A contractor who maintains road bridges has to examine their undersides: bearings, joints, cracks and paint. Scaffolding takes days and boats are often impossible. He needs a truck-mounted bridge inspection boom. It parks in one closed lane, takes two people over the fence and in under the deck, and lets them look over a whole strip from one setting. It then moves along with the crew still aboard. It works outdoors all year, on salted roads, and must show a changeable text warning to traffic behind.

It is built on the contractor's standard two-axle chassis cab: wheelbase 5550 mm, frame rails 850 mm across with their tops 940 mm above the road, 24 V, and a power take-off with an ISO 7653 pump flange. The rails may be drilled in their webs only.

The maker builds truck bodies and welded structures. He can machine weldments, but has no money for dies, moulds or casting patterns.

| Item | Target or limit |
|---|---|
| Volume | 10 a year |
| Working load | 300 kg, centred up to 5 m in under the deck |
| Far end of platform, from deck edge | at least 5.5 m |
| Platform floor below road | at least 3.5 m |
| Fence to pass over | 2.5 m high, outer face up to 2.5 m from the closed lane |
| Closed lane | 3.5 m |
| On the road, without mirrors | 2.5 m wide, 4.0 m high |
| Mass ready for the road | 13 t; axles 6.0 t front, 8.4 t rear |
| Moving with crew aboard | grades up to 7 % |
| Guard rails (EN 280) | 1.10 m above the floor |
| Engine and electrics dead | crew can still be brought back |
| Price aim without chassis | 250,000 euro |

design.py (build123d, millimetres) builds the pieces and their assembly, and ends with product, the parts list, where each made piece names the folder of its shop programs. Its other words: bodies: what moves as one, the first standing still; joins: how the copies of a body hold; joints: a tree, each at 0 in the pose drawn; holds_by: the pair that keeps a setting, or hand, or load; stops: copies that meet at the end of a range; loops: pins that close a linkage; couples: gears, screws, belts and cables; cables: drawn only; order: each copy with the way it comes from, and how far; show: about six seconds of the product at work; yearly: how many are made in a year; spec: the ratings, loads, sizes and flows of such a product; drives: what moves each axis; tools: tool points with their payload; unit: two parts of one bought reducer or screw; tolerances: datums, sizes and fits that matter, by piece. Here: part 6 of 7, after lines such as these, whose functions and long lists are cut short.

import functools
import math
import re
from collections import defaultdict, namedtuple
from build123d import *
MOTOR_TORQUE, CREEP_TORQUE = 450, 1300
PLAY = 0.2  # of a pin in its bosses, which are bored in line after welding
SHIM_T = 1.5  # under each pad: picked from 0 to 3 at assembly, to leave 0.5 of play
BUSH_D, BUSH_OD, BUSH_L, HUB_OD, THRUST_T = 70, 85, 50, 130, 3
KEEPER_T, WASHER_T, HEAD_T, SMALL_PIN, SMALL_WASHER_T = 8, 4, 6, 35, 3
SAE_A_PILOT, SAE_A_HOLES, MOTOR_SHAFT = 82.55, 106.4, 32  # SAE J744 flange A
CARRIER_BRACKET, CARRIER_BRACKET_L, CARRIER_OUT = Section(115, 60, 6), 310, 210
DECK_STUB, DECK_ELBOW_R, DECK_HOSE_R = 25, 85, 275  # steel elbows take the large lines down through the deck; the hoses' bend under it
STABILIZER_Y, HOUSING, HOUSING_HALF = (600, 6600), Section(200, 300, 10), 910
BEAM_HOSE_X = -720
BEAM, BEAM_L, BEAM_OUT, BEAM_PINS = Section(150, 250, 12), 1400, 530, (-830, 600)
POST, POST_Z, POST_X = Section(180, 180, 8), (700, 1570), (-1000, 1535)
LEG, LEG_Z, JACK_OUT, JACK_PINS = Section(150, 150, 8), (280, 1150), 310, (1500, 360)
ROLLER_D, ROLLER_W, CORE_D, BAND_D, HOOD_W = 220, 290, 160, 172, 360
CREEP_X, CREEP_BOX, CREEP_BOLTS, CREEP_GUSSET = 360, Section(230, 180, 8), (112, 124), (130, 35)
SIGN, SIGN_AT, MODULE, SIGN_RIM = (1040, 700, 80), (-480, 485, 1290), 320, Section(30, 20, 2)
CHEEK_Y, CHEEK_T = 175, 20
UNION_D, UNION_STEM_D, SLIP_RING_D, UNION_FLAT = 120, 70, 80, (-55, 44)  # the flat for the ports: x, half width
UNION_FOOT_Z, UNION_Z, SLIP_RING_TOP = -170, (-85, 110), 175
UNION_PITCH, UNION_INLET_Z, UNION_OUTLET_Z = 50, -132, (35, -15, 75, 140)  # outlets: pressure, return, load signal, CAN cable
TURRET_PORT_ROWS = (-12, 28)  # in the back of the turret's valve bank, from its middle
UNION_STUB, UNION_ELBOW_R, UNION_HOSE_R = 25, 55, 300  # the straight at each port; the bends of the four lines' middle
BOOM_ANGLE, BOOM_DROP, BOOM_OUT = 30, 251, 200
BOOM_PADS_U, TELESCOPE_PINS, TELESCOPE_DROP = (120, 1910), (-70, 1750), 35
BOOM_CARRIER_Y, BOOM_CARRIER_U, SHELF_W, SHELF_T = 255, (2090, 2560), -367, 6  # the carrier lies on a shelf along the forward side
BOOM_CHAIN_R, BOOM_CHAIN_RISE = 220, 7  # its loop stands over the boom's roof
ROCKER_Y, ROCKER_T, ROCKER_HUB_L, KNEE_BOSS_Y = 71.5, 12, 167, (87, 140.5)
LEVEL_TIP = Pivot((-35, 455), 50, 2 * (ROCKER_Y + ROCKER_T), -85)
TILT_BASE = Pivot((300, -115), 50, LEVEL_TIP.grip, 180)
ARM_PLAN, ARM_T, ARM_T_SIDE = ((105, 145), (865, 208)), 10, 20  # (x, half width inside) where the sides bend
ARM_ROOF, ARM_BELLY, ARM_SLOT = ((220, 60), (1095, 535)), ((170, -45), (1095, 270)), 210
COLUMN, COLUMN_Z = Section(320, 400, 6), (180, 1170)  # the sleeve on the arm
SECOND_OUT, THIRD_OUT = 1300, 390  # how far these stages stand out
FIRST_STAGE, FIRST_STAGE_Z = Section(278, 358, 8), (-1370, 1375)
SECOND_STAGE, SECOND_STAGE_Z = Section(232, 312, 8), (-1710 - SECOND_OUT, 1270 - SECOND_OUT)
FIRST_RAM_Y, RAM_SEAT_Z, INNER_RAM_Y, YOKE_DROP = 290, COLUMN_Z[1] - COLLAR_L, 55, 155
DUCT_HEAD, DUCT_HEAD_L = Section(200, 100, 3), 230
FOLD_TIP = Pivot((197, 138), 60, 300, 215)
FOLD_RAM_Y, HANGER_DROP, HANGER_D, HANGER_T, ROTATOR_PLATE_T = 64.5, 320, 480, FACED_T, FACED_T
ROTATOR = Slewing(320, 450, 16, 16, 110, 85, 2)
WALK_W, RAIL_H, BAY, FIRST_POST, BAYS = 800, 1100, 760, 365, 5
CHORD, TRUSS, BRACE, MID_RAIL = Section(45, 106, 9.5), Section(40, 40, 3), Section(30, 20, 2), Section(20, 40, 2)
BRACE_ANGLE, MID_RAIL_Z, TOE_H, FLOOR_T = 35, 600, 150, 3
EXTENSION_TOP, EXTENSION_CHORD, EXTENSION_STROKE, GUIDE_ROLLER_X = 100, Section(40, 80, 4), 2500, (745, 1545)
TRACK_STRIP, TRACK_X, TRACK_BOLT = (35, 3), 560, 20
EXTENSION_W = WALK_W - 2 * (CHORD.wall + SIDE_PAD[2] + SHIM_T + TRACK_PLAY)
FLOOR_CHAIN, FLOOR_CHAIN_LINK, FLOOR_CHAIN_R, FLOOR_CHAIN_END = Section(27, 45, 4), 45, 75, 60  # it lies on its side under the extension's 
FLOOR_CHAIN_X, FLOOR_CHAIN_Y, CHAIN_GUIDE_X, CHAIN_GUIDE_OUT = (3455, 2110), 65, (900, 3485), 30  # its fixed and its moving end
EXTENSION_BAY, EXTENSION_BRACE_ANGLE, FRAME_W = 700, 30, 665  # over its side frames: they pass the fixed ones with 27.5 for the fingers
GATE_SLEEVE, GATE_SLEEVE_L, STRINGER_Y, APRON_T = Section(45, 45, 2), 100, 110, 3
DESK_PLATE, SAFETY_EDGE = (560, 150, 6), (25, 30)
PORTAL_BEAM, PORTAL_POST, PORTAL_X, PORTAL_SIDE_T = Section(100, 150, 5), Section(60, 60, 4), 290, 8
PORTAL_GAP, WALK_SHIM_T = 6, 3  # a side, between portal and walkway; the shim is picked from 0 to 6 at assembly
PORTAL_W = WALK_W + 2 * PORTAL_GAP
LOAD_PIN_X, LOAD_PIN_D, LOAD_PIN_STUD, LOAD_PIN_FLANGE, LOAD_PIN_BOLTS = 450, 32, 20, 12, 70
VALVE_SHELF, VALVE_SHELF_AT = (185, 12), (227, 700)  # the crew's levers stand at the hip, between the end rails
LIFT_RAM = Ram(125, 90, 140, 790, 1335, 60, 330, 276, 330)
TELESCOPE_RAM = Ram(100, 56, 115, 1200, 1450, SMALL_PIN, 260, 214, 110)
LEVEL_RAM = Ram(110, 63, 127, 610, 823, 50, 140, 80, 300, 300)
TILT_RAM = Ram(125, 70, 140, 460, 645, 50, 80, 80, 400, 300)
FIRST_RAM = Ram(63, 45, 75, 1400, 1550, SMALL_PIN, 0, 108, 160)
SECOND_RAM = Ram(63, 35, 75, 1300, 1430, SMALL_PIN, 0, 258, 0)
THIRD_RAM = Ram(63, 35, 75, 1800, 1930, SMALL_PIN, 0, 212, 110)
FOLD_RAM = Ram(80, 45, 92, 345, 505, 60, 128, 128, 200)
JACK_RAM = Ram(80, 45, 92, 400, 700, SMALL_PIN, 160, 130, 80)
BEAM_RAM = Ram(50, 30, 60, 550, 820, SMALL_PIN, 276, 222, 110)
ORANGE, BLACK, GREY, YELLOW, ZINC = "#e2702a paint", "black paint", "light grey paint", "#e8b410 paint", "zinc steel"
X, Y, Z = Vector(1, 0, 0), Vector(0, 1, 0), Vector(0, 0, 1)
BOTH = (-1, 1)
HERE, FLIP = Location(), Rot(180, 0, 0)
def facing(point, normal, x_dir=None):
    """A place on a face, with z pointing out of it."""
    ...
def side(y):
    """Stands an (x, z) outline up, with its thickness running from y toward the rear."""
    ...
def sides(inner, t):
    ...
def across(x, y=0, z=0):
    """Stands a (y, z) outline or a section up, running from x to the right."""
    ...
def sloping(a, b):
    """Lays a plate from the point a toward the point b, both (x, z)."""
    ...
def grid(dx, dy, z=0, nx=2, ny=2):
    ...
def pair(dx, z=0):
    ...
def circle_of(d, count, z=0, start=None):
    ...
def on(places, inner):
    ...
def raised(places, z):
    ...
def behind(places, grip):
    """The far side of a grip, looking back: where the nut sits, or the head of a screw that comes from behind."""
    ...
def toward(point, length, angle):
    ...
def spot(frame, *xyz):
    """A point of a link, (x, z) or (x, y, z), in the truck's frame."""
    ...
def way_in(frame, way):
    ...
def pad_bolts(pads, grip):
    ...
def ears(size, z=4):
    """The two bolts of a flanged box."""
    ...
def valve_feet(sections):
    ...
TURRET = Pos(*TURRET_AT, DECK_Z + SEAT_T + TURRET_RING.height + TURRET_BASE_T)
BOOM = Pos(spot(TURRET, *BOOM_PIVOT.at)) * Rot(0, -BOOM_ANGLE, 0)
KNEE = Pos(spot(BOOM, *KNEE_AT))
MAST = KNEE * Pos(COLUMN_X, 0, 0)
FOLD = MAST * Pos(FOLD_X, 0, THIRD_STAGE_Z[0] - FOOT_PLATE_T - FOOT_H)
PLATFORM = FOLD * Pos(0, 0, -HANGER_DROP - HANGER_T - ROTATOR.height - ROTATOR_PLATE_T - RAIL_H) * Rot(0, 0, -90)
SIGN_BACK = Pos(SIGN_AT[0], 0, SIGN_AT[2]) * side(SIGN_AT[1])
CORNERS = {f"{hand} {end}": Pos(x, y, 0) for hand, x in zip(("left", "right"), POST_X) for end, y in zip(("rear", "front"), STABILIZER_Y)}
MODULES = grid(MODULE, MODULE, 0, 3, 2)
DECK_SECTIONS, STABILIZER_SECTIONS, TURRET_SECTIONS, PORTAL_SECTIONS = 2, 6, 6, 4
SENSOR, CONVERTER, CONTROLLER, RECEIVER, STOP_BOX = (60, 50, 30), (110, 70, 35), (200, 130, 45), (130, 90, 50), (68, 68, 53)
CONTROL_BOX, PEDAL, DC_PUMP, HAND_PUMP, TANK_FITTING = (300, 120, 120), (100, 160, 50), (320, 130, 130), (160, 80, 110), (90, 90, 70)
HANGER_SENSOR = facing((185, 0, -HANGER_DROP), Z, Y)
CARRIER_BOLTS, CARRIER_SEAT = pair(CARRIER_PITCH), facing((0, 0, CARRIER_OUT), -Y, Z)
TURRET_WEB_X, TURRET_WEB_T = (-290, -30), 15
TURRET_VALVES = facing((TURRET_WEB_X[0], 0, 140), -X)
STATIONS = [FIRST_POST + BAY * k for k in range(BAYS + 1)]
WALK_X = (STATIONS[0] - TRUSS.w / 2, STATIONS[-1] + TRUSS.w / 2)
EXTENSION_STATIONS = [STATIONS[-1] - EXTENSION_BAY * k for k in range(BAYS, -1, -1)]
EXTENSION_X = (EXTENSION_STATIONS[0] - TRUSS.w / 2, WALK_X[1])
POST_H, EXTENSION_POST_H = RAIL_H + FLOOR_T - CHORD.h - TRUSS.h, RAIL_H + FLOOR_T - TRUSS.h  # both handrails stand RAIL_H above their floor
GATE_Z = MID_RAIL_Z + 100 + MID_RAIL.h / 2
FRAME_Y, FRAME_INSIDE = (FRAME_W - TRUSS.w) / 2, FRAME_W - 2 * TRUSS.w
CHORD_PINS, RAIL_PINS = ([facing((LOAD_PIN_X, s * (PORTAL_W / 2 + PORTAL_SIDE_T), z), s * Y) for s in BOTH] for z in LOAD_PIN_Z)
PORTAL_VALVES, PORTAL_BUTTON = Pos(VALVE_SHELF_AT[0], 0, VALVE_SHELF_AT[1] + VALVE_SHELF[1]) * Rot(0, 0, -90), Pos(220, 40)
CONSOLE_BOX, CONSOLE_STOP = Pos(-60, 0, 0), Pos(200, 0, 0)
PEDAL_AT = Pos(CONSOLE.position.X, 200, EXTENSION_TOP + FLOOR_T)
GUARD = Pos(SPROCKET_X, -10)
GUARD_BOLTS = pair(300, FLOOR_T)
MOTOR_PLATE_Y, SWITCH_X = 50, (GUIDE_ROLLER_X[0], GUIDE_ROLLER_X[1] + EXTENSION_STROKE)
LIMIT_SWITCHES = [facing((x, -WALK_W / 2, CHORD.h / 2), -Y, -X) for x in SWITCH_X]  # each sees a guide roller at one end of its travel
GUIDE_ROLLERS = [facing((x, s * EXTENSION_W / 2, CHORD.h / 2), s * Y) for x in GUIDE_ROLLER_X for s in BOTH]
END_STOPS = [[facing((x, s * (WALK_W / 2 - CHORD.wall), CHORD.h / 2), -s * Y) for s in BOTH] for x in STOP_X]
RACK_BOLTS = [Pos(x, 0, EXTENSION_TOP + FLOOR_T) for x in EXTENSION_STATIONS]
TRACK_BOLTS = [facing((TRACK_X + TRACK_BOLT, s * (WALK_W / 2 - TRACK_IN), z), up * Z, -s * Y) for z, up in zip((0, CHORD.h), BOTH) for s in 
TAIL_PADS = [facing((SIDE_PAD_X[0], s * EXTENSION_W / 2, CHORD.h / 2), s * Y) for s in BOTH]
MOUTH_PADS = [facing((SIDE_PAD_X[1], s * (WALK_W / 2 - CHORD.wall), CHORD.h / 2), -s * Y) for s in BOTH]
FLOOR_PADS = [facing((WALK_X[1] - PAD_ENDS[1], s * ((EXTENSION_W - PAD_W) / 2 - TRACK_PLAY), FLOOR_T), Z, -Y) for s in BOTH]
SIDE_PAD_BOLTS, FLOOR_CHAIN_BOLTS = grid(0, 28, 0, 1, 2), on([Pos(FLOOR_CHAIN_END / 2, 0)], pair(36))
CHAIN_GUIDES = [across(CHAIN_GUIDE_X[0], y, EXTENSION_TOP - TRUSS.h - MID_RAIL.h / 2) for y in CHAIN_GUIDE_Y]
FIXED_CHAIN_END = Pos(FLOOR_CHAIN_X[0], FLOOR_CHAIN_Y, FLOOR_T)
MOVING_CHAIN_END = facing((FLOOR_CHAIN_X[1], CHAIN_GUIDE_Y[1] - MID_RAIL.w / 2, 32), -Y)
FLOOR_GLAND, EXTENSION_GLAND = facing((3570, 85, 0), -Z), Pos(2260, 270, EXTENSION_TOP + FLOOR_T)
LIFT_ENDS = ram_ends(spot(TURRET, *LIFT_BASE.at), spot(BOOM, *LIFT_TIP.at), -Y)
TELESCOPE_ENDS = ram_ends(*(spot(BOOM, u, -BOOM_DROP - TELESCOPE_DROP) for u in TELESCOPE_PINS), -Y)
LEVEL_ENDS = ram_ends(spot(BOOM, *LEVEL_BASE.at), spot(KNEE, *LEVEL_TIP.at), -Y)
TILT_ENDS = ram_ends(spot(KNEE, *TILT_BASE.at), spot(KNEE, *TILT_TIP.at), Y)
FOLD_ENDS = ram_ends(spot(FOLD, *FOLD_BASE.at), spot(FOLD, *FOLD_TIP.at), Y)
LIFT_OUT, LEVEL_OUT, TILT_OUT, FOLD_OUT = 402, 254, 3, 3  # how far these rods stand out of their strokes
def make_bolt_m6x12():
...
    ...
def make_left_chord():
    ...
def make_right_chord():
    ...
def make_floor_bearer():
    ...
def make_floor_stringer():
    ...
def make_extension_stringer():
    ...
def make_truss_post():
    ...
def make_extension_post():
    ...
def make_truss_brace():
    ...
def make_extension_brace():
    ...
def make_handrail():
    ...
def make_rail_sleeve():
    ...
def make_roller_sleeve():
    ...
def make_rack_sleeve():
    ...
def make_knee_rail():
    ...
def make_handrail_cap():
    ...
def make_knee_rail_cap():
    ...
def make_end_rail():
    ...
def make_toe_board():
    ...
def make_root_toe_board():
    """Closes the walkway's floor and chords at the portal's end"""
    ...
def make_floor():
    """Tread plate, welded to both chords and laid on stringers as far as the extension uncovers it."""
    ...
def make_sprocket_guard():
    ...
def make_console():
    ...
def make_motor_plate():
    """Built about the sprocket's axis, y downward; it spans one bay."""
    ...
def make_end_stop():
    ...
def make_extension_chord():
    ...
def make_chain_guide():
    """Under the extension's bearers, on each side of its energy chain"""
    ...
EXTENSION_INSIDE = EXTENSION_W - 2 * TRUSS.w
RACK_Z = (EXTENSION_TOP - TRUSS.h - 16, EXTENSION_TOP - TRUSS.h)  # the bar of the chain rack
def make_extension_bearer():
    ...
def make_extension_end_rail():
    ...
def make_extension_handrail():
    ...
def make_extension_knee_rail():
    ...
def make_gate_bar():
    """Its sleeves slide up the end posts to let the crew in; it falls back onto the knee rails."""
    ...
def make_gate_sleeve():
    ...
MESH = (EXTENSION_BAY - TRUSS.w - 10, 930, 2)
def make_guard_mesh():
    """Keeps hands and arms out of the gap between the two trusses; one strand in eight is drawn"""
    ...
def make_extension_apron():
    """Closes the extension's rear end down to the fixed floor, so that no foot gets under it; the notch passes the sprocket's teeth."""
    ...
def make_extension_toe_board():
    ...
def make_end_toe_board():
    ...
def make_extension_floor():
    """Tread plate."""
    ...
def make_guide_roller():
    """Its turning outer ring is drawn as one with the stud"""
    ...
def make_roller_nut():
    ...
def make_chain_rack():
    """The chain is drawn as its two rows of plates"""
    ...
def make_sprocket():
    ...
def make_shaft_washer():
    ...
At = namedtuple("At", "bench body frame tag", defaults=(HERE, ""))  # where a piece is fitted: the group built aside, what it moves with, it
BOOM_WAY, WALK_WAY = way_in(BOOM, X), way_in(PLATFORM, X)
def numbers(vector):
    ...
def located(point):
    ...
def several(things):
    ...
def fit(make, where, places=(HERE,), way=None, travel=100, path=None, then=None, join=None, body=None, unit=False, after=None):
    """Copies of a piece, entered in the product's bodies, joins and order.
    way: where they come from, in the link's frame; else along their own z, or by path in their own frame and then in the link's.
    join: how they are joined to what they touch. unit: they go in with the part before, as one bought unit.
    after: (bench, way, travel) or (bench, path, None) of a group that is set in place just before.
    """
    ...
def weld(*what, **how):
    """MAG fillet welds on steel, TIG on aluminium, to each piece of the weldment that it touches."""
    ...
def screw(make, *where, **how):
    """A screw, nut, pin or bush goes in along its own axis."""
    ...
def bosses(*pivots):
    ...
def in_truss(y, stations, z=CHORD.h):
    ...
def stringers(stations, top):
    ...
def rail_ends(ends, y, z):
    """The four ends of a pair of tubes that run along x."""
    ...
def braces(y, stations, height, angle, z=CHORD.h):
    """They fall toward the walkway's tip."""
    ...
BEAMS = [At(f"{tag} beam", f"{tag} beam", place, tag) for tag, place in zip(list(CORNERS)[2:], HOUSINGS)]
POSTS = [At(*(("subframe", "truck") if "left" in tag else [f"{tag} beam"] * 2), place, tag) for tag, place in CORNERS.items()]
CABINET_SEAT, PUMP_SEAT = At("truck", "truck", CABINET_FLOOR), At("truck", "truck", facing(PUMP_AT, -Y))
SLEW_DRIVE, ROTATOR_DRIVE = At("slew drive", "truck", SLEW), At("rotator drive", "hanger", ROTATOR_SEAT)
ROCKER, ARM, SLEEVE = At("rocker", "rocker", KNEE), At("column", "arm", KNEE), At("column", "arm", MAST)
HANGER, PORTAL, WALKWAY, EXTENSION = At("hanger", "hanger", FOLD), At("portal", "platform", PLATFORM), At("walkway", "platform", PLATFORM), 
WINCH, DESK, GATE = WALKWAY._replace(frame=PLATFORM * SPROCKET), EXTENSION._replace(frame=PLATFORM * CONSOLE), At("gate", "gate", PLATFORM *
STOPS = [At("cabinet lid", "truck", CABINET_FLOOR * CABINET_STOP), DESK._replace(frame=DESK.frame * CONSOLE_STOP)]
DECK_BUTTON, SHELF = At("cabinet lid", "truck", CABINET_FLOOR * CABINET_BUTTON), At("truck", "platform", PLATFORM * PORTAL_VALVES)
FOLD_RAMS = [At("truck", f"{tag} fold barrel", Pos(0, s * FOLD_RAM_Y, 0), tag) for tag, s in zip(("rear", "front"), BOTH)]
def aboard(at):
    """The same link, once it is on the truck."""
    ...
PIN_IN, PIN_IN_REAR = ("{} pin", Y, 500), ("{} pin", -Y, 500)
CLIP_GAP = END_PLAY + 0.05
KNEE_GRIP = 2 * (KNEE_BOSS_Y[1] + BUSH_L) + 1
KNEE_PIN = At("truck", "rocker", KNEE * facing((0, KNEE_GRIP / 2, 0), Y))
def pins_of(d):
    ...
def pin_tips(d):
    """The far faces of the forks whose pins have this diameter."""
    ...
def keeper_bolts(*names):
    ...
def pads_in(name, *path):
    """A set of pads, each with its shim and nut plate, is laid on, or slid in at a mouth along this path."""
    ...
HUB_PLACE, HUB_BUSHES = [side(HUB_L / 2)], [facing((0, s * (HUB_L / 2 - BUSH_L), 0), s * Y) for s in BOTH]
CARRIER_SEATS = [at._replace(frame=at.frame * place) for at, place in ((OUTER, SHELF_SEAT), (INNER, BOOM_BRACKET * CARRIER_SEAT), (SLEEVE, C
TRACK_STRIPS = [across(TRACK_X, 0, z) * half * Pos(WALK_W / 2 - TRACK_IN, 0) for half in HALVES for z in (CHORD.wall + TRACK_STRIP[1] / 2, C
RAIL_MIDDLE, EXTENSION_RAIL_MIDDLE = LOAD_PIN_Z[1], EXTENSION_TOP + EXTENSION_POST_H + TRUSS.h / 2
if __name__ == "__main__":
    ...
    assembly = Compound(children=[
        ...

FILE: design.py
        *fit(make_column_energy_chain, CARRIER_SEATS[2], path=[150 * Y]),  # Column energy chain
        *screw(make_bolt_m6x12, CARRIER_SEATS[:3], behind(CARRIER_BOLTS, CARRIER_BRACKET.wall)),  # Bolt M6x12, nylon patch
        *screw(make_bolt_m6x12, CARRIER_SEATS[3], behind(CARRIER_BOLTS, DUCT_HEAD.wall)),  # Bolt M6x12, nylon patch

        *weld(make_rocker_hub, ROCKER, [Rot(0, 90, 0) * side(ROCKER_HUB_L / 2)]),  # Rocker hub
        *weld(make_rocker_plate, ROCKER, sides(ROCKER_Y, ROCKER_T)[:1], -Y),  # Rocker plate
        *weld(make_rocker_plate, ROCKER, sides(ROCKER_Y, ROCKER_T)[1:], Y),  # Rocker plate
        *weld(make_rocker_boss, ROCKER, bosses(LEVEL_TIP, TILT_BASE), path=[-100 * Z]),  # Rocker boss
        *fit(make_level_barrel, At("truck", "level barrel"), LEVEL_ENDS[0]),  # Level barrel
        *fit(make_level_rod, At("truck", "level rod"), LEVEL_ENDS[1], unit=True),  # Level rod
        *screw(make_bolt_m8x16, keeper_bolts("level base"), after=PIN_IN),  # Bolt M8x16, thread lock
        *screw(make_bolt_m8x16, keeper_bolts("level"), after=[("rocker", X, 800), PIN_IN]),  # Bolt M8x16, thread lock
        *screw(make_knee_pin, KNEE_PIN, after=("column", way_in(sloping(*ARM_ROOF), X), 2000)),  # Knee pin
        *screw(make_set_screw, aboard(ROCKER), on([Rot(0, 90, 0) * side(ROCKER_HUB_L / 2)], raised(HUB_SCREWS, -PLAY / 2))),  # Set screw, thread lock
        *fit(make_tilt_barrel, At("truck", "tilt barrel"), TILT_ENDS[0], path=[160 * X, -500 * Y]),  # Tilt barrel
        *fit(make_tilt_rod, At("truck", "tilt rod"), TILT_ENDS[1], unit=True),  # Tilt rod
        *screw(make_bolt_m8x16, keeper_bolts("tilt base", "tilt"), after=PIN_IN),  # Bolt M8x16, thread lock

        *weld(make_hanger_plate, HANGER, [Pos(0, 0, -HANGER_DROP - HANGER_T)]),  # Hanger plate
        *weld(make_hanger_ear, HANGER, sides(FOLD_TIP.grip / 2 - CHEEK_T, CHEEK_T), Z),  # Hanger ear
        *weld(make_main_hub, HANGER, HUB_PLACE),  # Main hub
        *weld(make_hanger_boss, HANGER, bosses(FOLD_TIP), path=[-200 * Z]),  # Hanger boss
        *fit(make_bush, HANGER, HUB_BUSHES, join="press"),  # Bush
        *fit(make_inclinometer, HANGER, [HANGER_SENSOR]),  # Inclinometer
        *screw(make_bolt_m6x12, HANGER, on([HANGER_SENSOR], ears(SENSOR))),  # Bolt M6x12, nylon patch
        *screw(make_cap_screw_m16x100, ROTATOR_DRIVE._replace(bench="hanger"), circle_of(ROTATOR.inner, ROTATOR.bolts, ROTATOR.height - 30), after=("rotator drive", -Z, 300)),  # Cap screw M16x100, thread lock
        *screw(make_bolt_m10x20, keeper_bolts("fold"), after=[("hanger", -Z, 600), PIN_IN]),  # Bolt M10x20, thread lock
        *fit(make_fold_barrel, FOLD_RAMS[0], FOLD_ENDS[0], X),  # Fold barrel
        *fit(make_fold_rod, FOLD_RAMS[0], FOLD_ENDS[1], body="{} fold rod", unit=True),  # Fold rod
        *fit(make_fold_barrel, FOLD_RAMS[1], FOLD_ENDS[0], X),  # Fold barrel
        *fit(make_fold_rod, FOLD_RAMS[1], FOLD_ENDS[1], body="{} fold rod", unit=True),  # Fold rod
        *screw(make_bolt_m10x20, keeper_bolts("fold base", "hanger"), after=PIN_IN),  # Bolt M10x20, thread lock
        *screw(make_pin_washer_50, pin_tips(50)),  # Pin washer 50
        *screw(make_pin_washer_60, pin_tips(60)),  # Pin washer 60
        *screw(make_pin_washer_70, pin_tips(70)),  # Pin washer 70
        *screw(make_pin_washer_70, KNEE_PIN, behind([HERE], KNEE_GRIP)),  # Pin washer 70
        *screw(make_circlip_50, pin_tips(50), [Pos(0, 0, WASHER_T + CLIP_GAP)], join="snap"),  # Circlip 50
        *screw(make_circlip_60, pin_tips(60), [Pos(0, 0, WASHER_T + CLIP_GAP)], join="snap"),  # Circlip 60
        *screw(make_circlip_70, pin_tips(70), [Pos(0, 0, WASHER_T + CLIP_GAP)], join="snap"),  # Circlip 70
        *screw(make_circlip_70, KNEE_PIN, behind([HERE], KNEE_GRIP + WASHER_T + CLIP_GAP), join="snap"),  # Circlip 70
        *screw(make_grease_nipple, [aboard(at) for at in pins_of(BUSH_D)], pin_ends(make_main_pin())),  # Grease nipple
        *screw(make_grease_nipple, KNEE_PIN, pin_ends(make_knee_pin())),  # Grease nipple

        *weld(make_portal_plate, PORTAL, [Pos(0, 0, RAIL_H)]),  # Portal plate
        *weld(make_portal_beam, PORTAL, on(pair(2 * PORTAL_X, RAIL_H - PORTAL_BEAM.h / 2), [side(PORTAL_W / 2)]), -Z),  # Portal beam
        *weld(make_portal_tie, PORTAL, [across(PORTAL_BEAM.w / 2 - PORTAL_X, s * (PORTAL_W - PORTAL_BEAM.w) / 2, RAIL_H - PORTAL_BEAM.h / 2) for s in BOTH], -Z),  # Portal tie
        *weld(make_portal_post, PORTAL, grid(2 * PORTAL_X, PORTAL_W - PORTAL_POST.h, PORTAL_POST.h), -Z),  # Portal post
        *weld(make_portal_sill, PORTAL, on(pair(2 * PORTAL_X, PORTAL_POST.h / 2), [side(PORTAL_W / 2)]), -Z),  # Portal sill
        *weld(make_portal_side, PORTAL, sides(PORTAL_W / 2, PORTAL_SIDE_T), X),  # Portal side
        *weld(make_valve_plate, PORTAL, raised([PORTAL_VALVES], -VALVE_SHELF[1]), X, 800),  # Valve plate
        *screw(make_cap_screw_m16x50, aboard(PORTAL), behind(circle_of(ROTATOR.outer, ROTATOR.bolts, RAIL_H), 0), path=[250 * Z], then=-1200 * X, after=("portal", -Z, 300)),  # Cap screw M16x50, thread lock
        *fit(make_portal_valve_bank, SHELF, [HERE], Y, 600),  # Portal valve bank
        *screw(make_bolt_m10x20, SHELF, valve_feet(PORTAL_SECTIONS)),  # Bolt M10x20, thread lock
        *fit(make_rescue_button, SHELF, [PORTAL_BUTTON], Y, 600),  # Rescue button
        *screw(make_bolt_m6x12, SHELF, on([PORTAL_BUTTON], ears(STOP_BOX))),  # Bolt M6x12, nylon patch

        *weld(make_extension_chord, EXTENSION, [across(EXTENSION_X[0], (TRUSS.w - EXTENSION_W) / 2, EXTENSION_TOP - EXTENSION_CHORD.h / 2)]),  # Extension chord
        *weld(make_extension_bearer, EXTENSION, [Pos(x, 0, EXTENSION_TOP - TRUSS.h / 2) * side(EXTENSION_INSIDE / 2) for x in EXTENSION_STATIONS], Z),  # Extension bearer
        *weld(make_extension_chord, EXTENSION, [across(EXTENSION_X[0], (EXTENSION_W - TRUSS.w) / 2, EXTENSION_TOP - EXTENSION_CHORD.h / 2)], Y),  # Extension chord
        *weld(make_roller_sleeve, EXTENSION, raised(GUIDE_ROLLERS, -EXTENSION_CHORD.w)),  # Roller sleeve
        *weld(make_rack_sleeve, EXTENSION, raised(RACK_BOLTS, -FLOOR_T - TRUSS.h)),  # Rack sleeve
        *weld(make_chain_guide, EXTENSION, CHAIN_GUIDES, -Z),  # Chain guide
        *weld(make_extension_stringer, EXTENSION, stringers(EXTENSION_STATIONS[:-1], EXTENSION_TOP), Z),  # Extension stringer
        *weld(make_extension_floor, EXTENSION, [Pos(0, 0, EXTENSION_TOP)]),  # Extension floor
        *weld(make_extension_post, EXTENSION, in_truss(FRAME_Y, EXTENSION_STATIONS, EXTENSION_TOP)),  # Extension post
        *weld(make_extension_knee_rail, EXTENSION, [across(EXTENSION_X[0], s * (FRAME_INSIDE - MID_RAIL.w) / 2, GATE_Z - MID_RAIL.h / 2) for s in BOTH], Z),  # Extension knee rail
        *weld(make_extension_brace, EXTENSION, braces((FRAME_W - BRACE.h) / 2, EXTENSION_STATIONS, EXTENSION_POST_H, EXTENSION_BRACE_ANGLE, EXTENSION_TOP), Z, 1200),  # Extension brace
        *weld(make_guard_mesh, EXTENSION, on([Pos(x - EXTENSION_BAY / 2, 0, EXTENSION_TOP + EXTENSION_POST_H - MESH[1] / 2) for x in EXTENSION_STATIONS[1:]], sides(FRAME_INSIDE / 2, MESH[2])), Z, 1000),  # Guard mesh
        *weld(make_gate_bar, GATE, [Pos(0, 0, BRACE.h / 2) * side(FRAME_Y - GATE_SLEEVE.w / 2)]),  # Gate bar
        *weld(make_gate_sleeve, GATE, grid(0, 2 * FRAME_Y, 0, 1, 2)),  # Gate sleeve
        *weld(make_extension_handrail, EXTENSION, [across(EXTENSION_X[0], s * FRAME_Y, EXTENSION_RAIL_MIDDLE) for s in BOTH], Z, after=("gate", Z, 500)),  # Extension handrail
        *weld(make_extension_toe_board, EXTENSION, sides(FRAME_INSIDE / 2 - 2, 2), X),  # Extension toe board
        *weld(make_extension_end_rail, EXTENSION, [Pos(STATIONS[-1], 0, EXTENSION_RAIL_MIDDLE) * side(FRAME_INSIDE / 2)], X),  # Extension end rail
        *weld(make_handrail_cap, EXTENSION, rail_ends(EXTENSION_X, FRAME_Y, EXTENSION_RAIL_MIDDLE)),  # Handrail cap
        *weld(make_knee_rail_cap, EXTENSION, rail_ends(EXTENSION_X, (FRAME_INSIDE - MID_RAIL.w) / 2, GATE_Z - MID_RAIL.h / 2)),  # Knee rail cap
        *weld(make_end_toe_board, EXTENSION, [across(WALK_X[1])]),  # End toe board
        *weld(make_extension_apron, EXTENSION, [across(EXTENSION_X[0] - APRON_T)], -X),  # Extension apron
        *weld(make_console, DESK, [Pos(0, 0, -DESK_PLATE[2])]),  # Console
        *fit(make_guide_roller, EXTENSION, GUIDE_ROLLERS),  # Guide roller
        *screw(make_roller_nut, EXTENSION, behind(GUIDE_ROLLERS, EXTENSION_CHORD.w), path=[28 * Z], then=-150 * Z),  # Roller nut
        *fit(make_side_pad_shim, EXTENSION, TAIL_PADS),  # Side pad shim
        *fit(make_side_pad, EXTENSION, raised(TAIL_PADS, SHIM_T)),  # Side pad
        *screw(make_bolt_m6x55, EXTENSION, behind(on(TAIL_PADS, SIDE_PAD_BOLTS), EXTENSION_CHORD.w)),  # Bolt M6x55, nylon patch
        *fit(make_extension_chain_end, EXTENSION, [MOVING_CHAIN_END], -Z),  # Extension chain end
        *screw(make_bolt_m6x30, EXTENSION, behind(on([MOVING_CHAIN_END], FLOOR_CHAIN_BOLTS), MID_RAIL.w), path=[35 * Z], then=-150 * Z),  # Bolt M6x30, nylon patch
        *screw(make_cable_gland, EXTENSION, [EXTENSION_GLAND]),  # Cable gland
        *screw(make_gland_nut, EXTENSION, behind([EXTENSION_GLAND], FLOOR_T)),  # Gland nut
        *fit(make_chain_rack, EXTENSION, [HERE], -Z),  # Chain rack
        *screw(make_bolt_m8x55, EXTENSION, RACK_BOLTS),  # Bolt M8x55, thread lock
        *fit(make_post_safety_edge, EXTENSION, [facing((EXTENSION_X[0], s * FRAME_Y, EXTENSION_TOP + EXTENSION_POST_H / 2), -X) for s in BOTH], join="glue"),  # Post safety edge
        *fit(make_floor_safety_edge, EXTENSION, [facing((EXTENSION_X[0] - APRON_T, 0, RACK_Z[1]), -X, Z)], join="glue"),  # Floor safety edge
        *weld(make_left_chord, WALKWAY, [across(WALK_X[0], -WALK_W / 2, CHORD.h / 2)]),  # Left chord
        *weld(make_floor_bearer, WALKWAY, [Pos(x, 0, -TRUSS.h / 2) * side(WALK_W / 2) for x in STATIONS], -Z),  # Floor bearer
        *weld(make_floor_stringer, WALKWAY, stringers(STATIONS[:-2], 0), Z),  # Floor stringer
        *weld(make_right_chord, WALKWAY, [across(WALK_X[0], WALK_W / 2, CHORD.h / 2)], Z),  # Right chord
        *weld(make_floor, WALKWAY),  # Floor
        *weld(make_truss_post, WALKWAY, in_truss((WALK_W - TRUSS.w) / 2, STATIONS)),  # Truss post
        *weld(make_truss_brace, WALKWAY, braces((WALK_W - TRUSS.w) / 2, STATIONS, POST_H, BRACE_ANGLE), Z),  # Truss brace
        *weld(make_handrail, WALKWAY, [across(WALK_X[0], s * (WALK_W - TRUSS.w) / 2, RAIL_MIDDLE) for s in BOTH], Z),  # Handrail
        *weld(make_rail_sleeve, WALKWAY, raised(RAIL_PINS, -PORTAL_SIDE_T - PORTAL_GAP - TRUSS.w)),  # Rail sleeve
        *weld(make_toe_board, WALKWAY, sides(WALK_W / 2, 2), Z),  # Toe board
        *weld(make_knee_rail, WALKWAY, [across(WALK_X[0], s * (WALK_W + MID_RAIL.w) / 2, MID_RAIL_Z) for s in BOTH], Z),  # Knee rail
        *weld(make_end_rail, WALKWAY, [Pos(STATIONS[0], 0, z) * side(WALK_W / 2 - TRUSS.w) for z in (CHORD.h + TRUSS.h / 2, MID_RAIL_Z, RAIL_MIDDLE)], -X),  # End rail
        *weld(make_root_toe_board, WALKWAY, [facing((WALK_X[0], 0, 0), -X, -Y)], -X),  # Root toe board
        *weld(make_handrail_cap, WALKWAY, rail_ends(WALK_X, (WALK_W - TRUSS.w) / 2, RAIL_MIDDLE)),  # Handrail cap
        *weld(make_knee_rail_cap, WALKWAY, rail_ends(WALK_X, (WALK_W + MID_RAIL.w) / 2, MID_RAIL_Z)),  # Knee rail cap
        *weld(make_motor_plate, WINCH, [Pos(0, 0, MOTOR_PLATE_Y - 10)], Y),  # Motor plate
        *fit(make_track_strip, WALKWAY, TRACK_STRIPS, X, 4000, join="glue"),  # Track strip
        *screw(make_bolt_m6x25, WALKWAY, TRACK_BOLTS[:2]),  # Bolt M6x25, nylon patch
        *screw(make_bolt_m6x25, WALKWAY, TRACK_BOLTS[2:], path=[50 * Z, 100 * X, 1300 * Z]),  # Bolt M6x25, nylon patch
        *screw(make_lock_nut_m6, WALKWAY, behind(TRACK_BOLTS, CHORD.wall + TRACK_STRIP[1])),  # Lock nut M6
        *fit(make_motor_case, WINCH, [Pos(0, 0, MOTOR_PLATE_Y)]),  # Motor case
        *fit(make_motor_shaft, WINCH, [Pos(0, 0, MOTOR_PLATE_Y)], body="sprocket", unit=True),  # Motor shaft
        *screw(make_bolt_m12x40, WINCH, pair(SAE_A_HOLES, MOTOR_PLATE_Y + 14)),  # Bolt M12x40, thread lock
        *screw(make_lock_nut_m12, WINCH, behind(pair(SAE_A_HOLES, MOTOR_PLATE_Y), 10)),  # Lock nut M12
        *fit(make_sprocket, WINCH, path=[-40 * Z, 300 * Y], body="sprocket"),  # Sprocket
        *screw(make_shaft_washer, WINCH, behind([HERE], 8), body="sprocket"),  # Shaft washer
        *screw(make_bolt_m8x16, WINCH, behind([HERE], 12), body="sprocket"),  # Bolt M8x16, thread lock
        *fit(make_sprocket_guard, WALKWAY, [GUARD * side(0)], -Z, 250),  # Sprocket guard
        *screw(make_bolt_m6x16, WALKWAY, on([GUARD], GUARD_BOLTS)),  # Bolt M6x16, nylon patch
        *screw(make_lock_nut_m6, WALKWAY, behind(on([GUARD], GUARD_BOLTS), 2 * FLOOR_T)),  # Lock nut M6
        *fit(make_limit_switch, WALKWAY, LIMIT_SWITCHES),  # Limit switch
        *screw(make_bolt_m6x12, WALKWAY, on(LIMIT_SWITCHES, ears(SENSOR))),  # Bolt M6x12, nylon patch
        *screw(make_end_stop, WALKWAY, END_STOPS[0]),  # End stop
        *fit(make_end_stop, WALKWAY, END_STOPS[1], X, after=("extension", WALK_WAY, 4300)),  # End stop
        *screw(make_bolt_m8x30, WALKWAY, behind(on(END_STOPS[0] + END_STOPS[1], STOP_BOLTS), CHORD.wall)),  # Bolt M8x30, thread lock
        *fit(make_side_pad_shim, WALKWAY, MOUTH_PADS, X),  # Side pad shim
        *fit(make_side_pad, WALKWAY, raised(MOUTH_PADS, SHIM_T), X),  # Side pad
        *screw(make_bolt_m6x25, WALKWAY, behind(on(MOUTH_PADS, SIDE_PAD_BOLTS), CHORD.wall)),  # Bolt M6x25, nylon patch
        *fit(make_pad_shim, WALKWAY, FLOOR_PADS, X, 200),  # Pad shim
        *screw(make_bolt_m8x16, WALKWAY, pad_bolts(FLOOR_PADS, FLOOR_T), after=pads_in("floor", 200 * Y)),  # Bolt M8x16, thread lock
        *screw(make_cable_gland, WALKWAY, [FLOOR_GLAND]),  # Cable gland
        *screw(make_gland_nut, WALKWAY, behind([FLOOR_GLAND], FLOOR_T), path=[15 * Z], then=800 * X),  # Gland nut
        *fit(make_extension_energy_chain, WALKWAY, [FIXED_CHAIN_END], path=[9 * Z, 1000 * X]),  # Extension energy chain
        *screw(make_bolt_m6x12, WALKWAY, behind(on([FIXED_CHAIN_END], FLOOR_CHAIN_BOLTS), FLOOR_T)),  # Bolt M6x12, nylon patch
        *screw(make_control_box, DESK, [CONSOLE_BOX]),  # Control box
        *screw(make_bolt_m6x20, DESK, on([CONSOLE_BOX], ears(CONTROL_BOX))),  # Bolt M6x20, nylon patch
        *screw(make_lock_nut_m6, DESK, behind(on([CONSOLE_BOX], ears(CONTROL_BOX, 0)), DESK_PLATE[2])),  # Lock nut M6
        *screw(make_emergency_stop_box, STOPS),  # Emergency stop box
        *fit(make_emergency_stop_button, STOPS, [Pos(0, 0, STOP_BOX[2])], unit=True),  # Emergency stop button
        *screw(make_rescue_button, DECK_BUTTON),  # Rescue button
        *screw(make_bolt_m6x20, [*STOPS, DECK_BUTTON], ears(STOP_BOX)),  # Bolt M6x20, nylon patch
        *screw(make_lock_nut_m6, [STOPS[0], DECK_BUTTON], behind(ears(STOP_BOX, 0), 2)),  # Lock nut M6
        *screw(make_lock_nut_m6, STOPS[1], behind(ears(STOP_BOX, 0), DESK_PLATE[2])),  # Lock nut M6
        *screw(make_tapping_screw, CABINET_SEAT, CABINET_SCREWS, after=("cabinet lid", Z, 300)),  # Tapping screw
        *fit(make_walkway_shim, aboard(PORTAL), raised(CHORD_PINS + RAIL_PINS, -PORTAL_SIDE_T - PORTAL_GAP), path=[100 * X, 100 * Z], after=("walkway", WALK_WAY, 3000)),  # Walkway shim
        *screw(make_load_sensor, aboard(PORTAL), CHORD_PINS),  # Load sensor
        *screw(make_rail_load_sensor, aboard(PORTAL), RAIL_PINS),  # Rail load sensor
        *screw(make_bolt_m10x20, aboard(PORTAL), on(CHORD_PINS + RAIL_PINS, pair(LOAD_PIN_BOLTS, LOAD_PIN_FLANGE))),  # Bolt M10x20, thread lock
        *screw(make_lock_nut_m20, aboard(PORTAL), behind(CHORD_PINS, PORTAL_SIDE_T + PORTAL_GAP + CHORD.wall), path=[90 * Z], then=400 * Z),  # Lock nut M20
        *screw(make_lock_nut_m20, aboard(PORTAL), behind(RAIL_PINS, PORTAL_SIDE_T + PORTAL_GAP + TRUSS.w)),  # Lock nut M20
        *screw(make_foot_switch, EXTENSION, [PEDAL_AT], path=[100 * Z, -1200 * X]),  # Foot switch
        *screw(make_bolt_m6x16, EXTENSION, on([PEDAL_AT], ears(PEDAL)), path=[100 * Z, -200 * Y, 1200 * Z]),  # Bolt M6x16, nylon patch
        *screw(make_lock_nut_m6, EXTENSION, behind(on([PEDAL_AT], ears(PEDAL, 0)), FLOOR_T)),  # Lock nut M6
    ])


# ---------------------------------------------------------------- axes, drives, hoses and cables

def joint(name, kind, parent, child, at, axis, limits=None):
    return {"name": name, "type": kind, "on": parent, "moves": child, "at": located(at), "axis": numbers(axis), **({"range": list(limits)} if limits else {})}


def push(ram):
    return ram.bar / 10 * math.pi / 4 * ram.bore ** 2


def pull(ram):
    return push(ram) * (1 - (ram.rod / ram.bore) ** 2)


def geared(ring):
    """A self-locking worm passes on 0.35 of its ratio."""
    return 0.35 * ring.worms * ring.ratio * MOTOR_TORQUE


def drive(name, by, rated, speed):
    """Holding valves and spring brakes hold each axis without power; the shock valves open a quarter over the working pressure."""
    return {"joint": name, "by": by, "rated": round(rated, -2), "peak": round(1.25 * rated, -2), "speed": speed, "brake": True}


def parts(cylinder, n=1):
    return [f"{cylinder} barrel-{n}", f"{cylinder} rod-{n}"]


# Cylinders that turn a hinge: name, the links at base and tip, ends, size, stroke run
SWINGING = [("lift", "turret", "boom", LIFT_ENDS, LIFT_RAM, LIFT_OUT), ("level", "inner boom", "rocker", LEVEL_ENDS, LEVEL_RAM, LEVEL_OUT),
            ("tilt", "rocker", "arm", TILT_ENDS, TILT_RAM, TILT_OUT),
            *[(f"{at.tag} fold", "third stage", "hanger", [on([at.frame], end) for end in FOLD_ENDS], FOLD_RAM, FOLD_OUT) for at in FOLD_RAMS]]
# Slides that a cylinder drives and stops: the joint, the cylinder's parts, its force and speed
SLIDING = [
    (joint("telescope", "slide", "boom", "inner boom", spot(BOOM, BOOM_PADS_U[1], -BOOM_DROP), BOOM_WAY, (-BOOM_OUT, TELESCOPE_RAM.stroke - BOOM_OUT)), parts("Telescope"), pull(TELESCOPE_RAM), 100),
    (joint("first stage", "slide", "arm", "first stage", spot(MAST, 0, COLUMN_Z[0]), Z, (0, FIRST_RAM.stroke)), parts("First stage"), push(FIRST_RAM), 150),
    (joint("second stage", "slide", "first stage", "second stage", spot(MAST, 0, FIRST_STAGE_Z[0]), Z, (SECOND_OUT - SECOND_RAM.stroke, SECOND_OUT)), parts("Second stage")[::-1], pull(SECOND_RAM), 150),
    (joint("third stage", "slide", "second stage", "third stage", spot(MAST, 0, SECOND_STAGE_Z[0]), Z, (THIRD_OUT - THIRD_RAM.stroke, THIRD_OUT)), parts("Third stage")[::-1], pull(THIRD_RAM), 150),
    *[(joint(at.body, "slide", "truck", at.body, at.frame.position, X, (-BEAM_OUT, BEAM_RAM.stroke - BEAM_OUT)), parts("Beam", n), pull(BEAM_RAM), 50) for n, at in enumerate(BEAMS, 1)],
    *[(joint(f"{at.tag} jack", "slide", at.body, f"{at.tag} leg", spot(at.frame, 0, POST_Z[0]), Z, (JACK_OUT - JACK_RAM.stroke, JACK_OUT)), parts("Jack", n), push(JACK_RAM), 30) for n, at in enumerate(POSTS, 1)],
]


def run(sizes, *legs, finish="black rubber"):
    """Hoses or cables of these sizes, side by side along legs of (body, frame, how they lie, points...): along one vector, or two by two on a pair of vectors, close or at a pitch.

    An axis in place of a point sets their direction there too.
    """
    cables, sizes = [], several(sizes)
    for k, d in enumerate(sizes):
        points, aimed, offset = [], {}, (sum(sizes[:k]) - sum(sizes[k + 1:]) + 2 * k + 1 - len(sizes)) / 2
        for body, frame, lie, *way in legs:
            shift = (lie[0] * (k // 2 - 0.5) + lie[1] * (k % 2 - 0.5)) * (lie[2] if len(lie) > 2 else max(sizes) + 1) if isinstance(lie, tuple) else lie * offset
            for p in way:
                if isinstance(p, Axis):
                    aimed[len(points)], p = way_in(frame, p.direction), p.position
                points.append((body, spot(frame, *(Vector(p) + shift))))
        runs = [(b - a).normalized() for (_, a), (_, b) in zip(points, points[1:])]
        lengths = [(b - a).length for (_, a), (_, b) in zip(points, points[1:])]
        ways = [runs[0], *((a * p + b * q).normalized() for a, b, p, q in zip(runs, runs[1:], lengths, lengths[1:])), runs[-1]]
        cables.append({"d": d, "finish": finish, "through": [[body, located(p), numbers(aimed.get(n, ways[n]))] for n, (body, p) in enumerate(points)]})
    return cables


def on_truck(lie, *way):
    return "truck", HERE, lie, *way


def port(body, ends, ram, valve=45):
    """The last stretch to a cylinder's holding valve, along its barrel."""
    x = ram.outer / 2 + valve - 12
    return body, ends[0][0], Y, (x, 0, ram.valve_at - 130), (x, 0, ram.valve_at - 45)


def down_from_valves(port, hole, z):
    """From a port (x, y) of a valve on the deck through the hole beside it, at (x, y), to 140 above the height z."""
    return on_truck(X, (*port, 1305), (*((a + 3 * b) / 4 for a, b in zip(port, hole)), 1295), (*hole, 1230), (*hole, z + 140))


def quarter_turn(start, r, lie):
    """A bend on the truck that sets out along a place's x and turns toward its -z, or with a negative radius toward its z."""
    return [("truck", start * Pos(0, 0, -r) * Rot(0, math.copysign(angle, r), 0), lie, Axis(r * Z, X)) for angle in range(0, 91, 30)]


def deck_elbow(port, lie):
    """The legs of a steel elbow from a valve's port down through the deck, and the place where its hose starts, with x downward."""
    end = port * Pos(DECK_STUB + DECK_ELBOW_R, 0, -DECK_ELBOW_R - DECK_STUB) * Rot(0, 90, 0)
    return [("truck", port, lie, Axis.X), *quarter_turn(port * Pos(DECK_STUB, 0), DECK_ELBOW_R, lie), ("truck", end, lie, Axis.X)], end


def from_union(k):
    """From the rotary union's outlet k in a swan neck of two like bends up to the back of the turret's valve bank."""
    y, low, high = UNION_PITCH * (0.5 - k % 2), UNION_OUTLET_Z[k], TURRET_VALVES.position.Z + TURRET_PORT_ROWS[k // 2]
    face = UNION_FLAT[0] if low < UNION_Z[1] else -math.sqrt((SLIP_RING_D / 2) ** 2 - y ** 2)
    start, end = face - UNION_STUB, TURRET_WEB_X[0] + 2 * UNION_STUB
    slope = 2 * math.degrees(math.atan2(high - low, start - end))
    r = (start - end) / 2 / math.sin(math.radians(slope))
    bends = [(toward((start, low + r), r, -90 - a), a) for a in (0, slope / 3, 2 * slope / 3, slope)] + [(toward((end, high - r), r, 90 - a), a) for a in (2 * slope / 3, slope / 3, 0)]
    return "turret", TURRET, Y, *[Axis((x, y, z), way_in(Rot(0, a, 0), -X)) for (x, z), a in (((face, low), 0), *bends, ((TURRET_WEB_X[0], high), 0))]


def from_portal_valves(x, y):
    """From the back of the portal's valve bank down through a hanging loop and up through the rotator, with most of a metre to twist in."""
    return "platform", PLATFORM, Y, (PORTAL_PORT_X, y, PORTAL_PORT_Z), (115, y, 715), (105, y, 400), (40, y, 325), (-25, y, 400), (x, y, 900), (x, y, RAIL_H + 100)


def beside_portal(s, z):
    """From the portal's valve bank round a front post to the outside of the walkway, at the height z."""
    return "platform", PLATFORM, Z, (PORTAL_PORT_X, 70 * s, PORTAL_PORT_Z), (110, 110 * s, 700), (130, 300 * s, 330), (185, 385 * s, z + 15), (240, 428 * s, z), (340, 428 * s, z)


def on_hanger(*way):
    return "hanger", FOLD * Pos(0, 0, -HANGER_DROP), Y, *way


def into_post(body, corner):
    """Through a post's wall and down to its jack."""
    return body, CORNERS[corner] * Pos(0, 0, POST_HOSE_Z), X, (0, 85, -1), (0, 50, -16), (0, 32, -44)


def into_module(at, way):
    """The last stretch to a plug on the back of one of the sign's modules."""
    return "truck", SIGN_BACK * Pos(at + (SIGN[2] + 2) * Z), X, -35 * way - 30 * Z, -6 * way - 18 * Z, (0, 0, 0)


def hose_tie(x, z, half):
    """Round the hoses on the arm's side."""
    y = -ARM_PLAN[0][1] - ARM_T_SIDE - (x - ARM_PLAN[0][0]) * (ARM_PLAN[1][1] - ARM_PLAN[0][1]) / (ARM_PLAN[1][0] - ARM_PLAN[0][0])
    return run(5, ("arm", KNEE * Pos(x, y, z) * Rot(0, -22, 0), X, (0, 0, -half), (0, -40, 5 - half), (0, -57, 30 - half), (0, -57, half - 30), (0, -40, half - 5), (0, 0, half)), finish="white plastic")


PORTAL_PORT_X, PORTAL_PORT_Z = PORTAL_VALVES.position.X - 55, PORTAL_VALVES.position.Z + 45
# The outside of a hose of this bore. Up to DN 10, pressure lines: compact two-wire hose to EN 857 2SC, for 330 bar and more. Over that, return and suction lines only
DN = {5: 11, 6: 13, 8: 16, 10: 18, 12: 20, 19: 28, 38: 50}
MAIN = 28  # the DN 16 pressure lines: four-spiral hose to EN 856 4SP, for 350 bar, bursting at 1400, of the kind for tight bends, down to R125
BUS, LEAD, HOSE_SLEEVE = 8, 6, 42
JACK_LINES, PORTAL_LINES = [DN[6], LEAD, DN[6]], [DN[10], DN[12], DN[6], BUS]  # to the portal: pressure, return, load signal, CAN and supply
TURRET_LINES, UNION_PIPES = [MAIN, DN[19], DN[6], BUS], [20, 22, 8]  # the same four to the turret; E355 pipe 20 x 2.5, 22 x 1.5 and 8 x 1.5
UNION_INLET = Vector(UNION_FLAT[0], 0, UNION_INLET_Z)
UNION_BEND = UNION_INLET - UNION_STUB * X - UNION_ELBOW_R * Z  # the centre of the elbows on the union's stem
UNION_DROP = UNION_BEND - UNION_ELBOW_R * X - UNION_STUB * Z  # where the hoses meet them, beside the left girder

UNION_ELBOWS = [("truck", TURRET, (X, -Y, UNION_PITCH), Axis(UNION_DROP, Z)),
                *[("truck", TURRET * Pos(UNION_BEND) * Rot(0, angle, 0), (X, -Y, UNION_PITCH), Axis(-UNION_ELBOW_R * X, Z)) for angle in range(0, 91, 30)],
                ("truck", TURRET, (-Z, -Y, UNION_PITCH), Axis(UNION_INLET, X))]
TURRET_LIE = (Y, -Z, MAIN + 1)
PUMP_ELBOW, PUMP_DROP = deck_elbow(Pos(-750, 3895, 1305) * Rot(0, 0, -95), Y)
TURRET_ELBOWS, TURRET_DROP = deck_elbow(Pos(-855, 3895, 1305) * Rot(0, 0, -62), TURRET_LIE)
TO_UNION = [*quarter_turn(TURRET_DROP, -DECK_HOSE_R, TURRET_LIE), on_truck((X, -Z), (-515, 3100, 985), (-500, 2400, 990)),
            *[("truck", TURRET * Pos(UNION_DROP + (0, UNION_HOSE_R, -2 * UNION_STUB)) * Rot(angle, 0, 0), (X, -Y, UNION_PITCH), Axis(-UNION_HOSE_R * Y, Z)) for angle in range(105, -1, -21)],
            UNION_ELBOWS[0]]
BOOM_LOOP = [(u, BOOM_CARRIER_Y, w) for u, w in (toward((1530, SHELF_W + 32 + BOOM_CHAIN_R), BOOM_CHAIN_R, angle) for angle in range(270, 89, -45))]  # where the boom's chain rolls
FLOOR_LOOP = [(*toward((2045, FLOOR_CHAIN_Y + FLOOR_CHAIN_R), FLOOR_CHAIN_R, angle), 27) for angle in range(270, 89, -45)]
SIGN_CHAIN = [MODULES[k].position for k in (3, 1, 0, 2, 4, 5)]

# Oil, 50 l/min; 300 bar for knee and tilt, 210 for all else, relief at 330: tank, pump, the diverter block's dump valve and diverter, the valve banks, return filter, tank.
#   The pump's flow is fixed: what no section takes, the diverter block's bypass compensator lets off to the return line, at 15 bar over the load signal.
#   The diverter feeds one of two sides. Dead, the boom's: in parallel the deck valve bank (creep, slew), the turret valve bank (lift, telescope, knee, first stage,
#   second stage, tilt) and the portal valve bank (third stage, platform slew, extension, fold; 28 l/min). Live, the stabilizer valve bank alone (four jacks, two beams).
#   Pressure, return and load signal pass the slewing ring in the rotary union: no line bends or twists as the turret slews.
#   The oil runs at 0.7 m/s in the flooded suction line, at 4.1 in the pressure line and at 2.9 in the return line.
#   The spring brakes are released by their motors' own lines, and the left front roller's by the creep section.
#   The leads of the cylinders' and motors' encoders lie along the hoses; they, the hose fittings, the clamps and the rubber edging beside the hoses are left out
# Interlocks, which hold for the hand levers too: the diverter's coil is fed through the rest switch, so the stabilizers get oil only while the boom lies in its rest.
#   The controllers let the dump valve pass oil to the boom's side only with both beams fully out, the truck's weight on the four jacks and the chassis within 5 degrees.
#   Tilt and fold, which would tip the walkway, have no levers; the controllers run them only while the load pins read it empty.
# Rescue: the 24 V pump and the hand pump have a suction pipe of their own, and feed in through check valves between dump valve and diverter.
#   The sections are then worked by their hand levers, from the deck or, at the portal, by the crew; with the hand pump that needs neither engine nor electrics.
# 24 V, by the isolator and its 30 A fuse, from the truck's batteries: two controllers and the receiver in the cabinet; from there one CAN and supply cable to the
#   valve banks (1.5 A a section), the encoders, the inclinometers, the load pins, the pressure transducers, the two limit switches and the control box,
#   which reads the foot switch and the three safety edges. Each cable has both poles, and this one has cores of its own for the stop and rescue buttons.
#   It passes the slewing ring by the union's slip ring: two ways of 20 A for the supply, three for CAN and its screen, four for the stop channels, two for the rescue button, one spare.
#   Load: the sum of the four load pins' upright forces, less the walkway's weight, wherever the load stands. Over 110 % of the rating, all motion stops.
#   Moment: from the encoders and that load, checked against the lift cylinder's pressure. At its limit, or when the two left jacks together carry under 6 kN, only lift,
#   telescope and slew outward are stopped. One light jack stops nothing, and the moves that bring the crew back are never barred. A safety edge stops the extension running in.
# 24 V, by the 125 A fuse and the contactor: the emergency pump, 85 A, and back to the batteries, in single cores of 35 mm2.
#   The contactor's coil is fed through both stop buttons and either rescue button, while it is held.
# 24 V, 5 A, from the truck's lighting: the lamps.
# 5 V, 30 A, from the converter in the sign: six LED modules of 4 A and the sign's own controller, which takes its text by RS-485 from the first controller.
# Both stop buttons lie in series, in two channels, in the supply of the dump valve, which shuts the main pump off from every drive when it is dead, and of the contactor.
CABLES = [
    # Suction, pressure and return
    *run(DN[38], on_truck(X, (-780, 5868, 1337), (-780, 5985, 1290), (-780, 6035, 1170), (-770, 6045, 900), (-650, 6150, 660), (-330, 6380, 600), (-150, 6570, 600), (-120, 6710, 600))),
    *run(UNION_PIPES[0], *PUMP_ELBOW, finish=ZINC),
    *run(MAIN, PUMP_ELBOW[-1], *quarter_turn(PUMP_DROP * Pos(320, 0) * Rot(-130, 0, 0), -DECK_HOSE_R, Y), on_truck(X, (-320, 4250, 600), (-300, 4700, 600), (-300, 6560, 600), (-265, 6720, 600), (-162, 6780, 600))),
    # From the diverter: pipes to the deck's valve bank; pressure, return, load signal and the CAN cable to the stabilizers' bank
    *run([20, 22, 8], on_truck(Y, (-770, 3950, 1290), (-830, 3950, 1290)), finish=ZINC),
    *run([MAIN, DN[19], DN[6], BUS], on_truck((X, Z), (-680, 3895, 1295), (-685, 3770, 1300), (-710, 3645, 1295))),
    *run(DN[19], on_truck(X, (-932, 4005, 1310), (-960, 4140, 1305), (-1085, 4330, 1300), (-1100, 4700, 1300), (-1100, 4860, 1370), (-1095, 4960, 1570), (-1050, 5050, 1650), (-975, 5085, 1660))),
    # Suction and pressure of the two rescue pumps
    *run(DN[12], on_truck(X, (-612, 5868, 1337), (-560, 5990, 1330), (-330, 5990, 1305), (-200, 5780, 1300), (-200, 5560, 1300))),
    *run(DN[6], on_truck(X, (-200, 5240, 1300), (-220, 5000, 1262), (-380, 4200, 1290), (-500, 3990, 1300), (-650, 3950, 1300))),
    *run(DN[12], on_truck(X, (-630, 5868, 1337), (-660, 5960, 1325), (-725, 6025, 1250), (-722, 6020, 1100), (-600, 5860, 935), (-480, 5600, 918), (-470, 3300, 900), (-485, 2900, 780), (-490, 1100, 660), (-440, 860, 650),
                          (-300, 720, 665), (450, 640, 665), (655, 450, 700), (655, 310, 700))),
    *run(DN[6], down_from_valves((-722, 3895), (-746, 3755), 960), on_truck(X, (-640, 3600, 900), (-490, 3300, 870), (-485, 2900, 755), (-490, 1100, 635), (-440, 840, 628), (-300, 690, 645), (440, 610, 660), (625, 440, 700), (625, 310, 700))),
    # Pressure, return and load signal by hoses with steel elbows at both ends to the rotary union's stem, and the CAN cable beside them
    *run(UNION_PIPES, *TURRET_ELBOWS, finish=ZINC),
    *run(TURRET_LINES[:3], *TO_UNION),
    *run(UNION_PIPES, *UNION_ELBOWS, finish=ZINC),
    run(TURRET_LINES, *TURRET_ELBOWS[:-1], *TO_UNION, *UNION_ELBOWS[1:])[3],
    # Pipes from the union's housing, and the CAN cable from its slip ring, to the turret's valve bank; the slew motor
    *[pipe for k, d in enumerate(UNION_PIPES) for pipe in run(d, from_union(k), finish=ZINC)],
    *run(BUS, from_union(3)),
    *run([DN[8]] * 2, on_truck(X, (-950, 3950, 1300), (-1030, 3880, 1300), (-1040, 3600, 1300), (-1030, 3100, 1262), (-1000, 1850, 1262), (-990, 1630, 1285), (-900, 1400, 1450), (-810, 1300, 1455), (-792, 1285, 1378))),
    # Jacks, beams and the creep motor, as twin hoses; the release line of the left front roller's brake; the steel pipes of the creep motor's brake valve
    *run(JACK_LINES, on_truck(Y, (-920, 3565, 1275)), on_truck(X, (-1050, 3500, 1262), (-1100, 3250, 1258), (-1085, 1400, 1258), (-1080, 1150, 1290), (-1000, 830, 1490), (-1000, 740, POST_HOSE_Z)), into_post("truck", "left rear")),
    *run(JACK_LINES, on_truck(Y, (-920, 3615, 1275)), on_truck(X, (-1065, 3690, 1262), (-1115, 3950, 1256), (-1115, 5900, 1256), (-1115, 6300, 1280), (-1135, 6700, 1440), (-1080, 6830, POST_HOSE_Z), (-1000, 6750, POST_HOSE_Z)), into_post("truck", "left front")),
    *[hose for at, way in zip(BEAMS, (((-680, 3565, 1280), (-400, 3530, 1262), (1000, 3400, 1262), (1190, 3150, 1230), (1150, 2850, 1030), (1000, 1000, 1000), (980, 780, 920), (1080, 740, 800)),
                                      ((-680, 3615, 1275), (-520, 3700, 1265), (-330, 4060, 1270), (100, 4900, 1262), (1000, 5500, 1262), (1190, 5700, 1230), (1150, 5950, 1030), (980, 6400, 900), (1080, 6700, 800))))
      for hose in run(JACK_LINES, on_truck(X, *way), (at.body, CORNERS[at.tag], X, (-265, 140, 790), (-105, 150, 950), (-5, 240, 1380), (0, 165, POST_HOSE_Z - 5)), into_post(at.body, at.tag))],
    *[hose for y, s in zip(STABILIZER_Y, BOTH) for hose in
      run([DN[5], LEAD, DN[5]], down_from_valves((-795 + 17 * s, 3645), (-795 + 17 * s, 3725), 960), on_truck(X, (-770, 3725 + s * 200, 980), (BEAM_HOSE_X, 3770 + s * 550, 922), (BEAM_HOSE_X, y - s * 500, 922),
                                                           (BEAM_HOSE_X, y - s * 120, 840), (BEAM_HOSE_X, y - s * 10, 885), (BEAM_HOSE_X, y, 945), (BEAM_HOSE_X, y, 1060)))],
    *run([DN[10]] * 2, down_from_valves((-915, 3895), (-840, 3782), 900), on_truck(Z, (-650, 3600, 800), (-500, 3200, 700), (-500, 1400, 630), (-300, 1100, 600), (700, 900, 640), (850, 720, 480)),
         ("right rear leg", HERE, Y, (700, 620, 300), (650, 600, 185), (700, 600, 118), (775, 600, 110))),
    *run(DN[5], down_from_valves((-940, 3895), (-854, 3762), 960), on_truck(X, (-830, 3980, 980), (-770, 4320, 922), (-770, 5700, 922), (-690, 5950, 880), (-560, 6350, 720), (-420, 6500, 520)),
         ("left front leg", HERE, X, (-370, 6580, 300), (-350, 6600, 175), (-400, 6600, 115), (-460, 6600, 110))),
    *[pipe for y, reach in ((-40, 330), (0, 290), (40, 310)) for pipe in
      run(10, ("right rear leg", CORNERS["right rear"] * Pos(-CREEP_X, y, ROLLER_D / 2), Y, (-reach, 0, 52), (12 - reach, 0, 90), (55 - reach, 0, 108), (-115, 0, 108), (-72, 0, 90), (-60, 0, 45)), finish=ZINC)],
    # Lift and telescope
    *run([DN[10], LEAD, DN[10]], ("turret", TURRET, -Y, (-335, -95, 195), (-355, -95, 330), (-265, -85, 435), (-125, -20, 345), (40, 0, 300)), port("lift barrel", LIFT_ENDS, LIFT_RAM)),
    *run([MAIN] * 2, ("turret", TURRET, -Y, (-335, 92, 195), (-425, 92, 350), (-460, 80, 525)), port("boom", TELESCOPE_ENDS, TELESCOPE_RAM)),
    # Twelve lines in three sleeves: over the boom's foot, through tray and hoop, down onto the shelf, and round the energy chain's loop to the inner boom
    *run([HOSE_SLEEVE] * 3, ("turret", TURRET, Y, (-355, 0, 195), (-400, 0, 310), (-515, 0, 480), (-560, 0, 720), (-460, 0, 915), (-290, 0, 977)),
         ("boom", BOOM, Y, (190, 0, 0), (360, 0, -43), (850, 0, -44), (1700, 20, -40), (1970, 30, -38), (2145, 105, -42), (2250, 195, -85), (2295, 247, -188),
          *[(u, BOOM_CARRIER_Y, SHELF_W + w) for u, w in ((2250, 76), (2145, 34), (2060, 32))],
          *BOOM_LOOP),
         ("inner boom", BOOM, Y, *[(u, BOOM_CARRIER_Y, w) for u, w in ((1720, 82), (2100, 35), (2480, -10), (2600, -13))])),
    # The links of that chain that roll, as its two side bands
    *[band for s in BOTH for band in
      run(20, ("boom", BOOM * Pos(0, 70 * s), Y, (2040, BOOM_CARRIER_Y, SHELF_W + 32), *BOOM_LOOP), ("inner boom", BOOM * Pos(0, 70 * s), Y, (1700, BOOM_CARRIER_Y, 85)), finish="black plastic")],
    # Knee and tilt, and the pipe loop on the tilt cylinder's valve
    *run([DN[8]] * 2, ("inner boom", BOOM, Z, (2600, 210, -13), (2690, 150, -13), (2690, 50, -13)), ("inner boom", BOOM, Y, (2580, 0, -10), (2460, 0, -35), (2420, 0, -105)), port("level barrel", LEVEL_ENDS, LEVEL_RAM, 30)),
    *run([DN[8]] * 2, ("inner boom", BOOM, Y, (2600, 210, -13), (2720, 190, -80), (2760, 175, -400), (2725, 170, -620), (2750, 165, -745), (2870, 175, -790)), ("inner boom", KNEE, Y, (-150, 225, -90)),
         ("arm", KNEE, Y, (150, 235, -20), (400, 200, -45), (500, 115, -135)), port("tilt barrel", TILT_ENDS, TILT_RAM, 60)),
    *run(8, ("tilt barrel", TILT_ENDS[0][0] * Pos(TILT_RAM.outer / 2 + 60, 0, TILT_RAM.valve_at), Y, (0, 0, -32), (35, 0, -30), (58, 0, 0), (35, 0, 30), (0, 0, 32)), finish=ZINC),
    # The stages' four lines in one sleeve, through the head and along the arm; the loop that follows the cap up to the second stage's rod eye
    *run(HOSE_SLEEVE, ("inner boom", BOOM, Y, (2600, BOOM_CARRIER_Y, -13), (2780, 250, -90), (2960, 250, -440)), ("inner boom", KNEE, Y, (-290, 240, 85), (-248, 130, 25), (-248, -130, 25), (-140, -225, 35)),
         ("arm", KNEE, Y, (100, -222, 45), (360, -208, 140), (770, -243, 350), (965, -255, 535), (1010, -100, 665), (1000, 150, 690), (965, 290, 900), (990, 290, 1045), (1090, 290, 1115), (1215, 290, RAM_SEAT_Z + 17))),
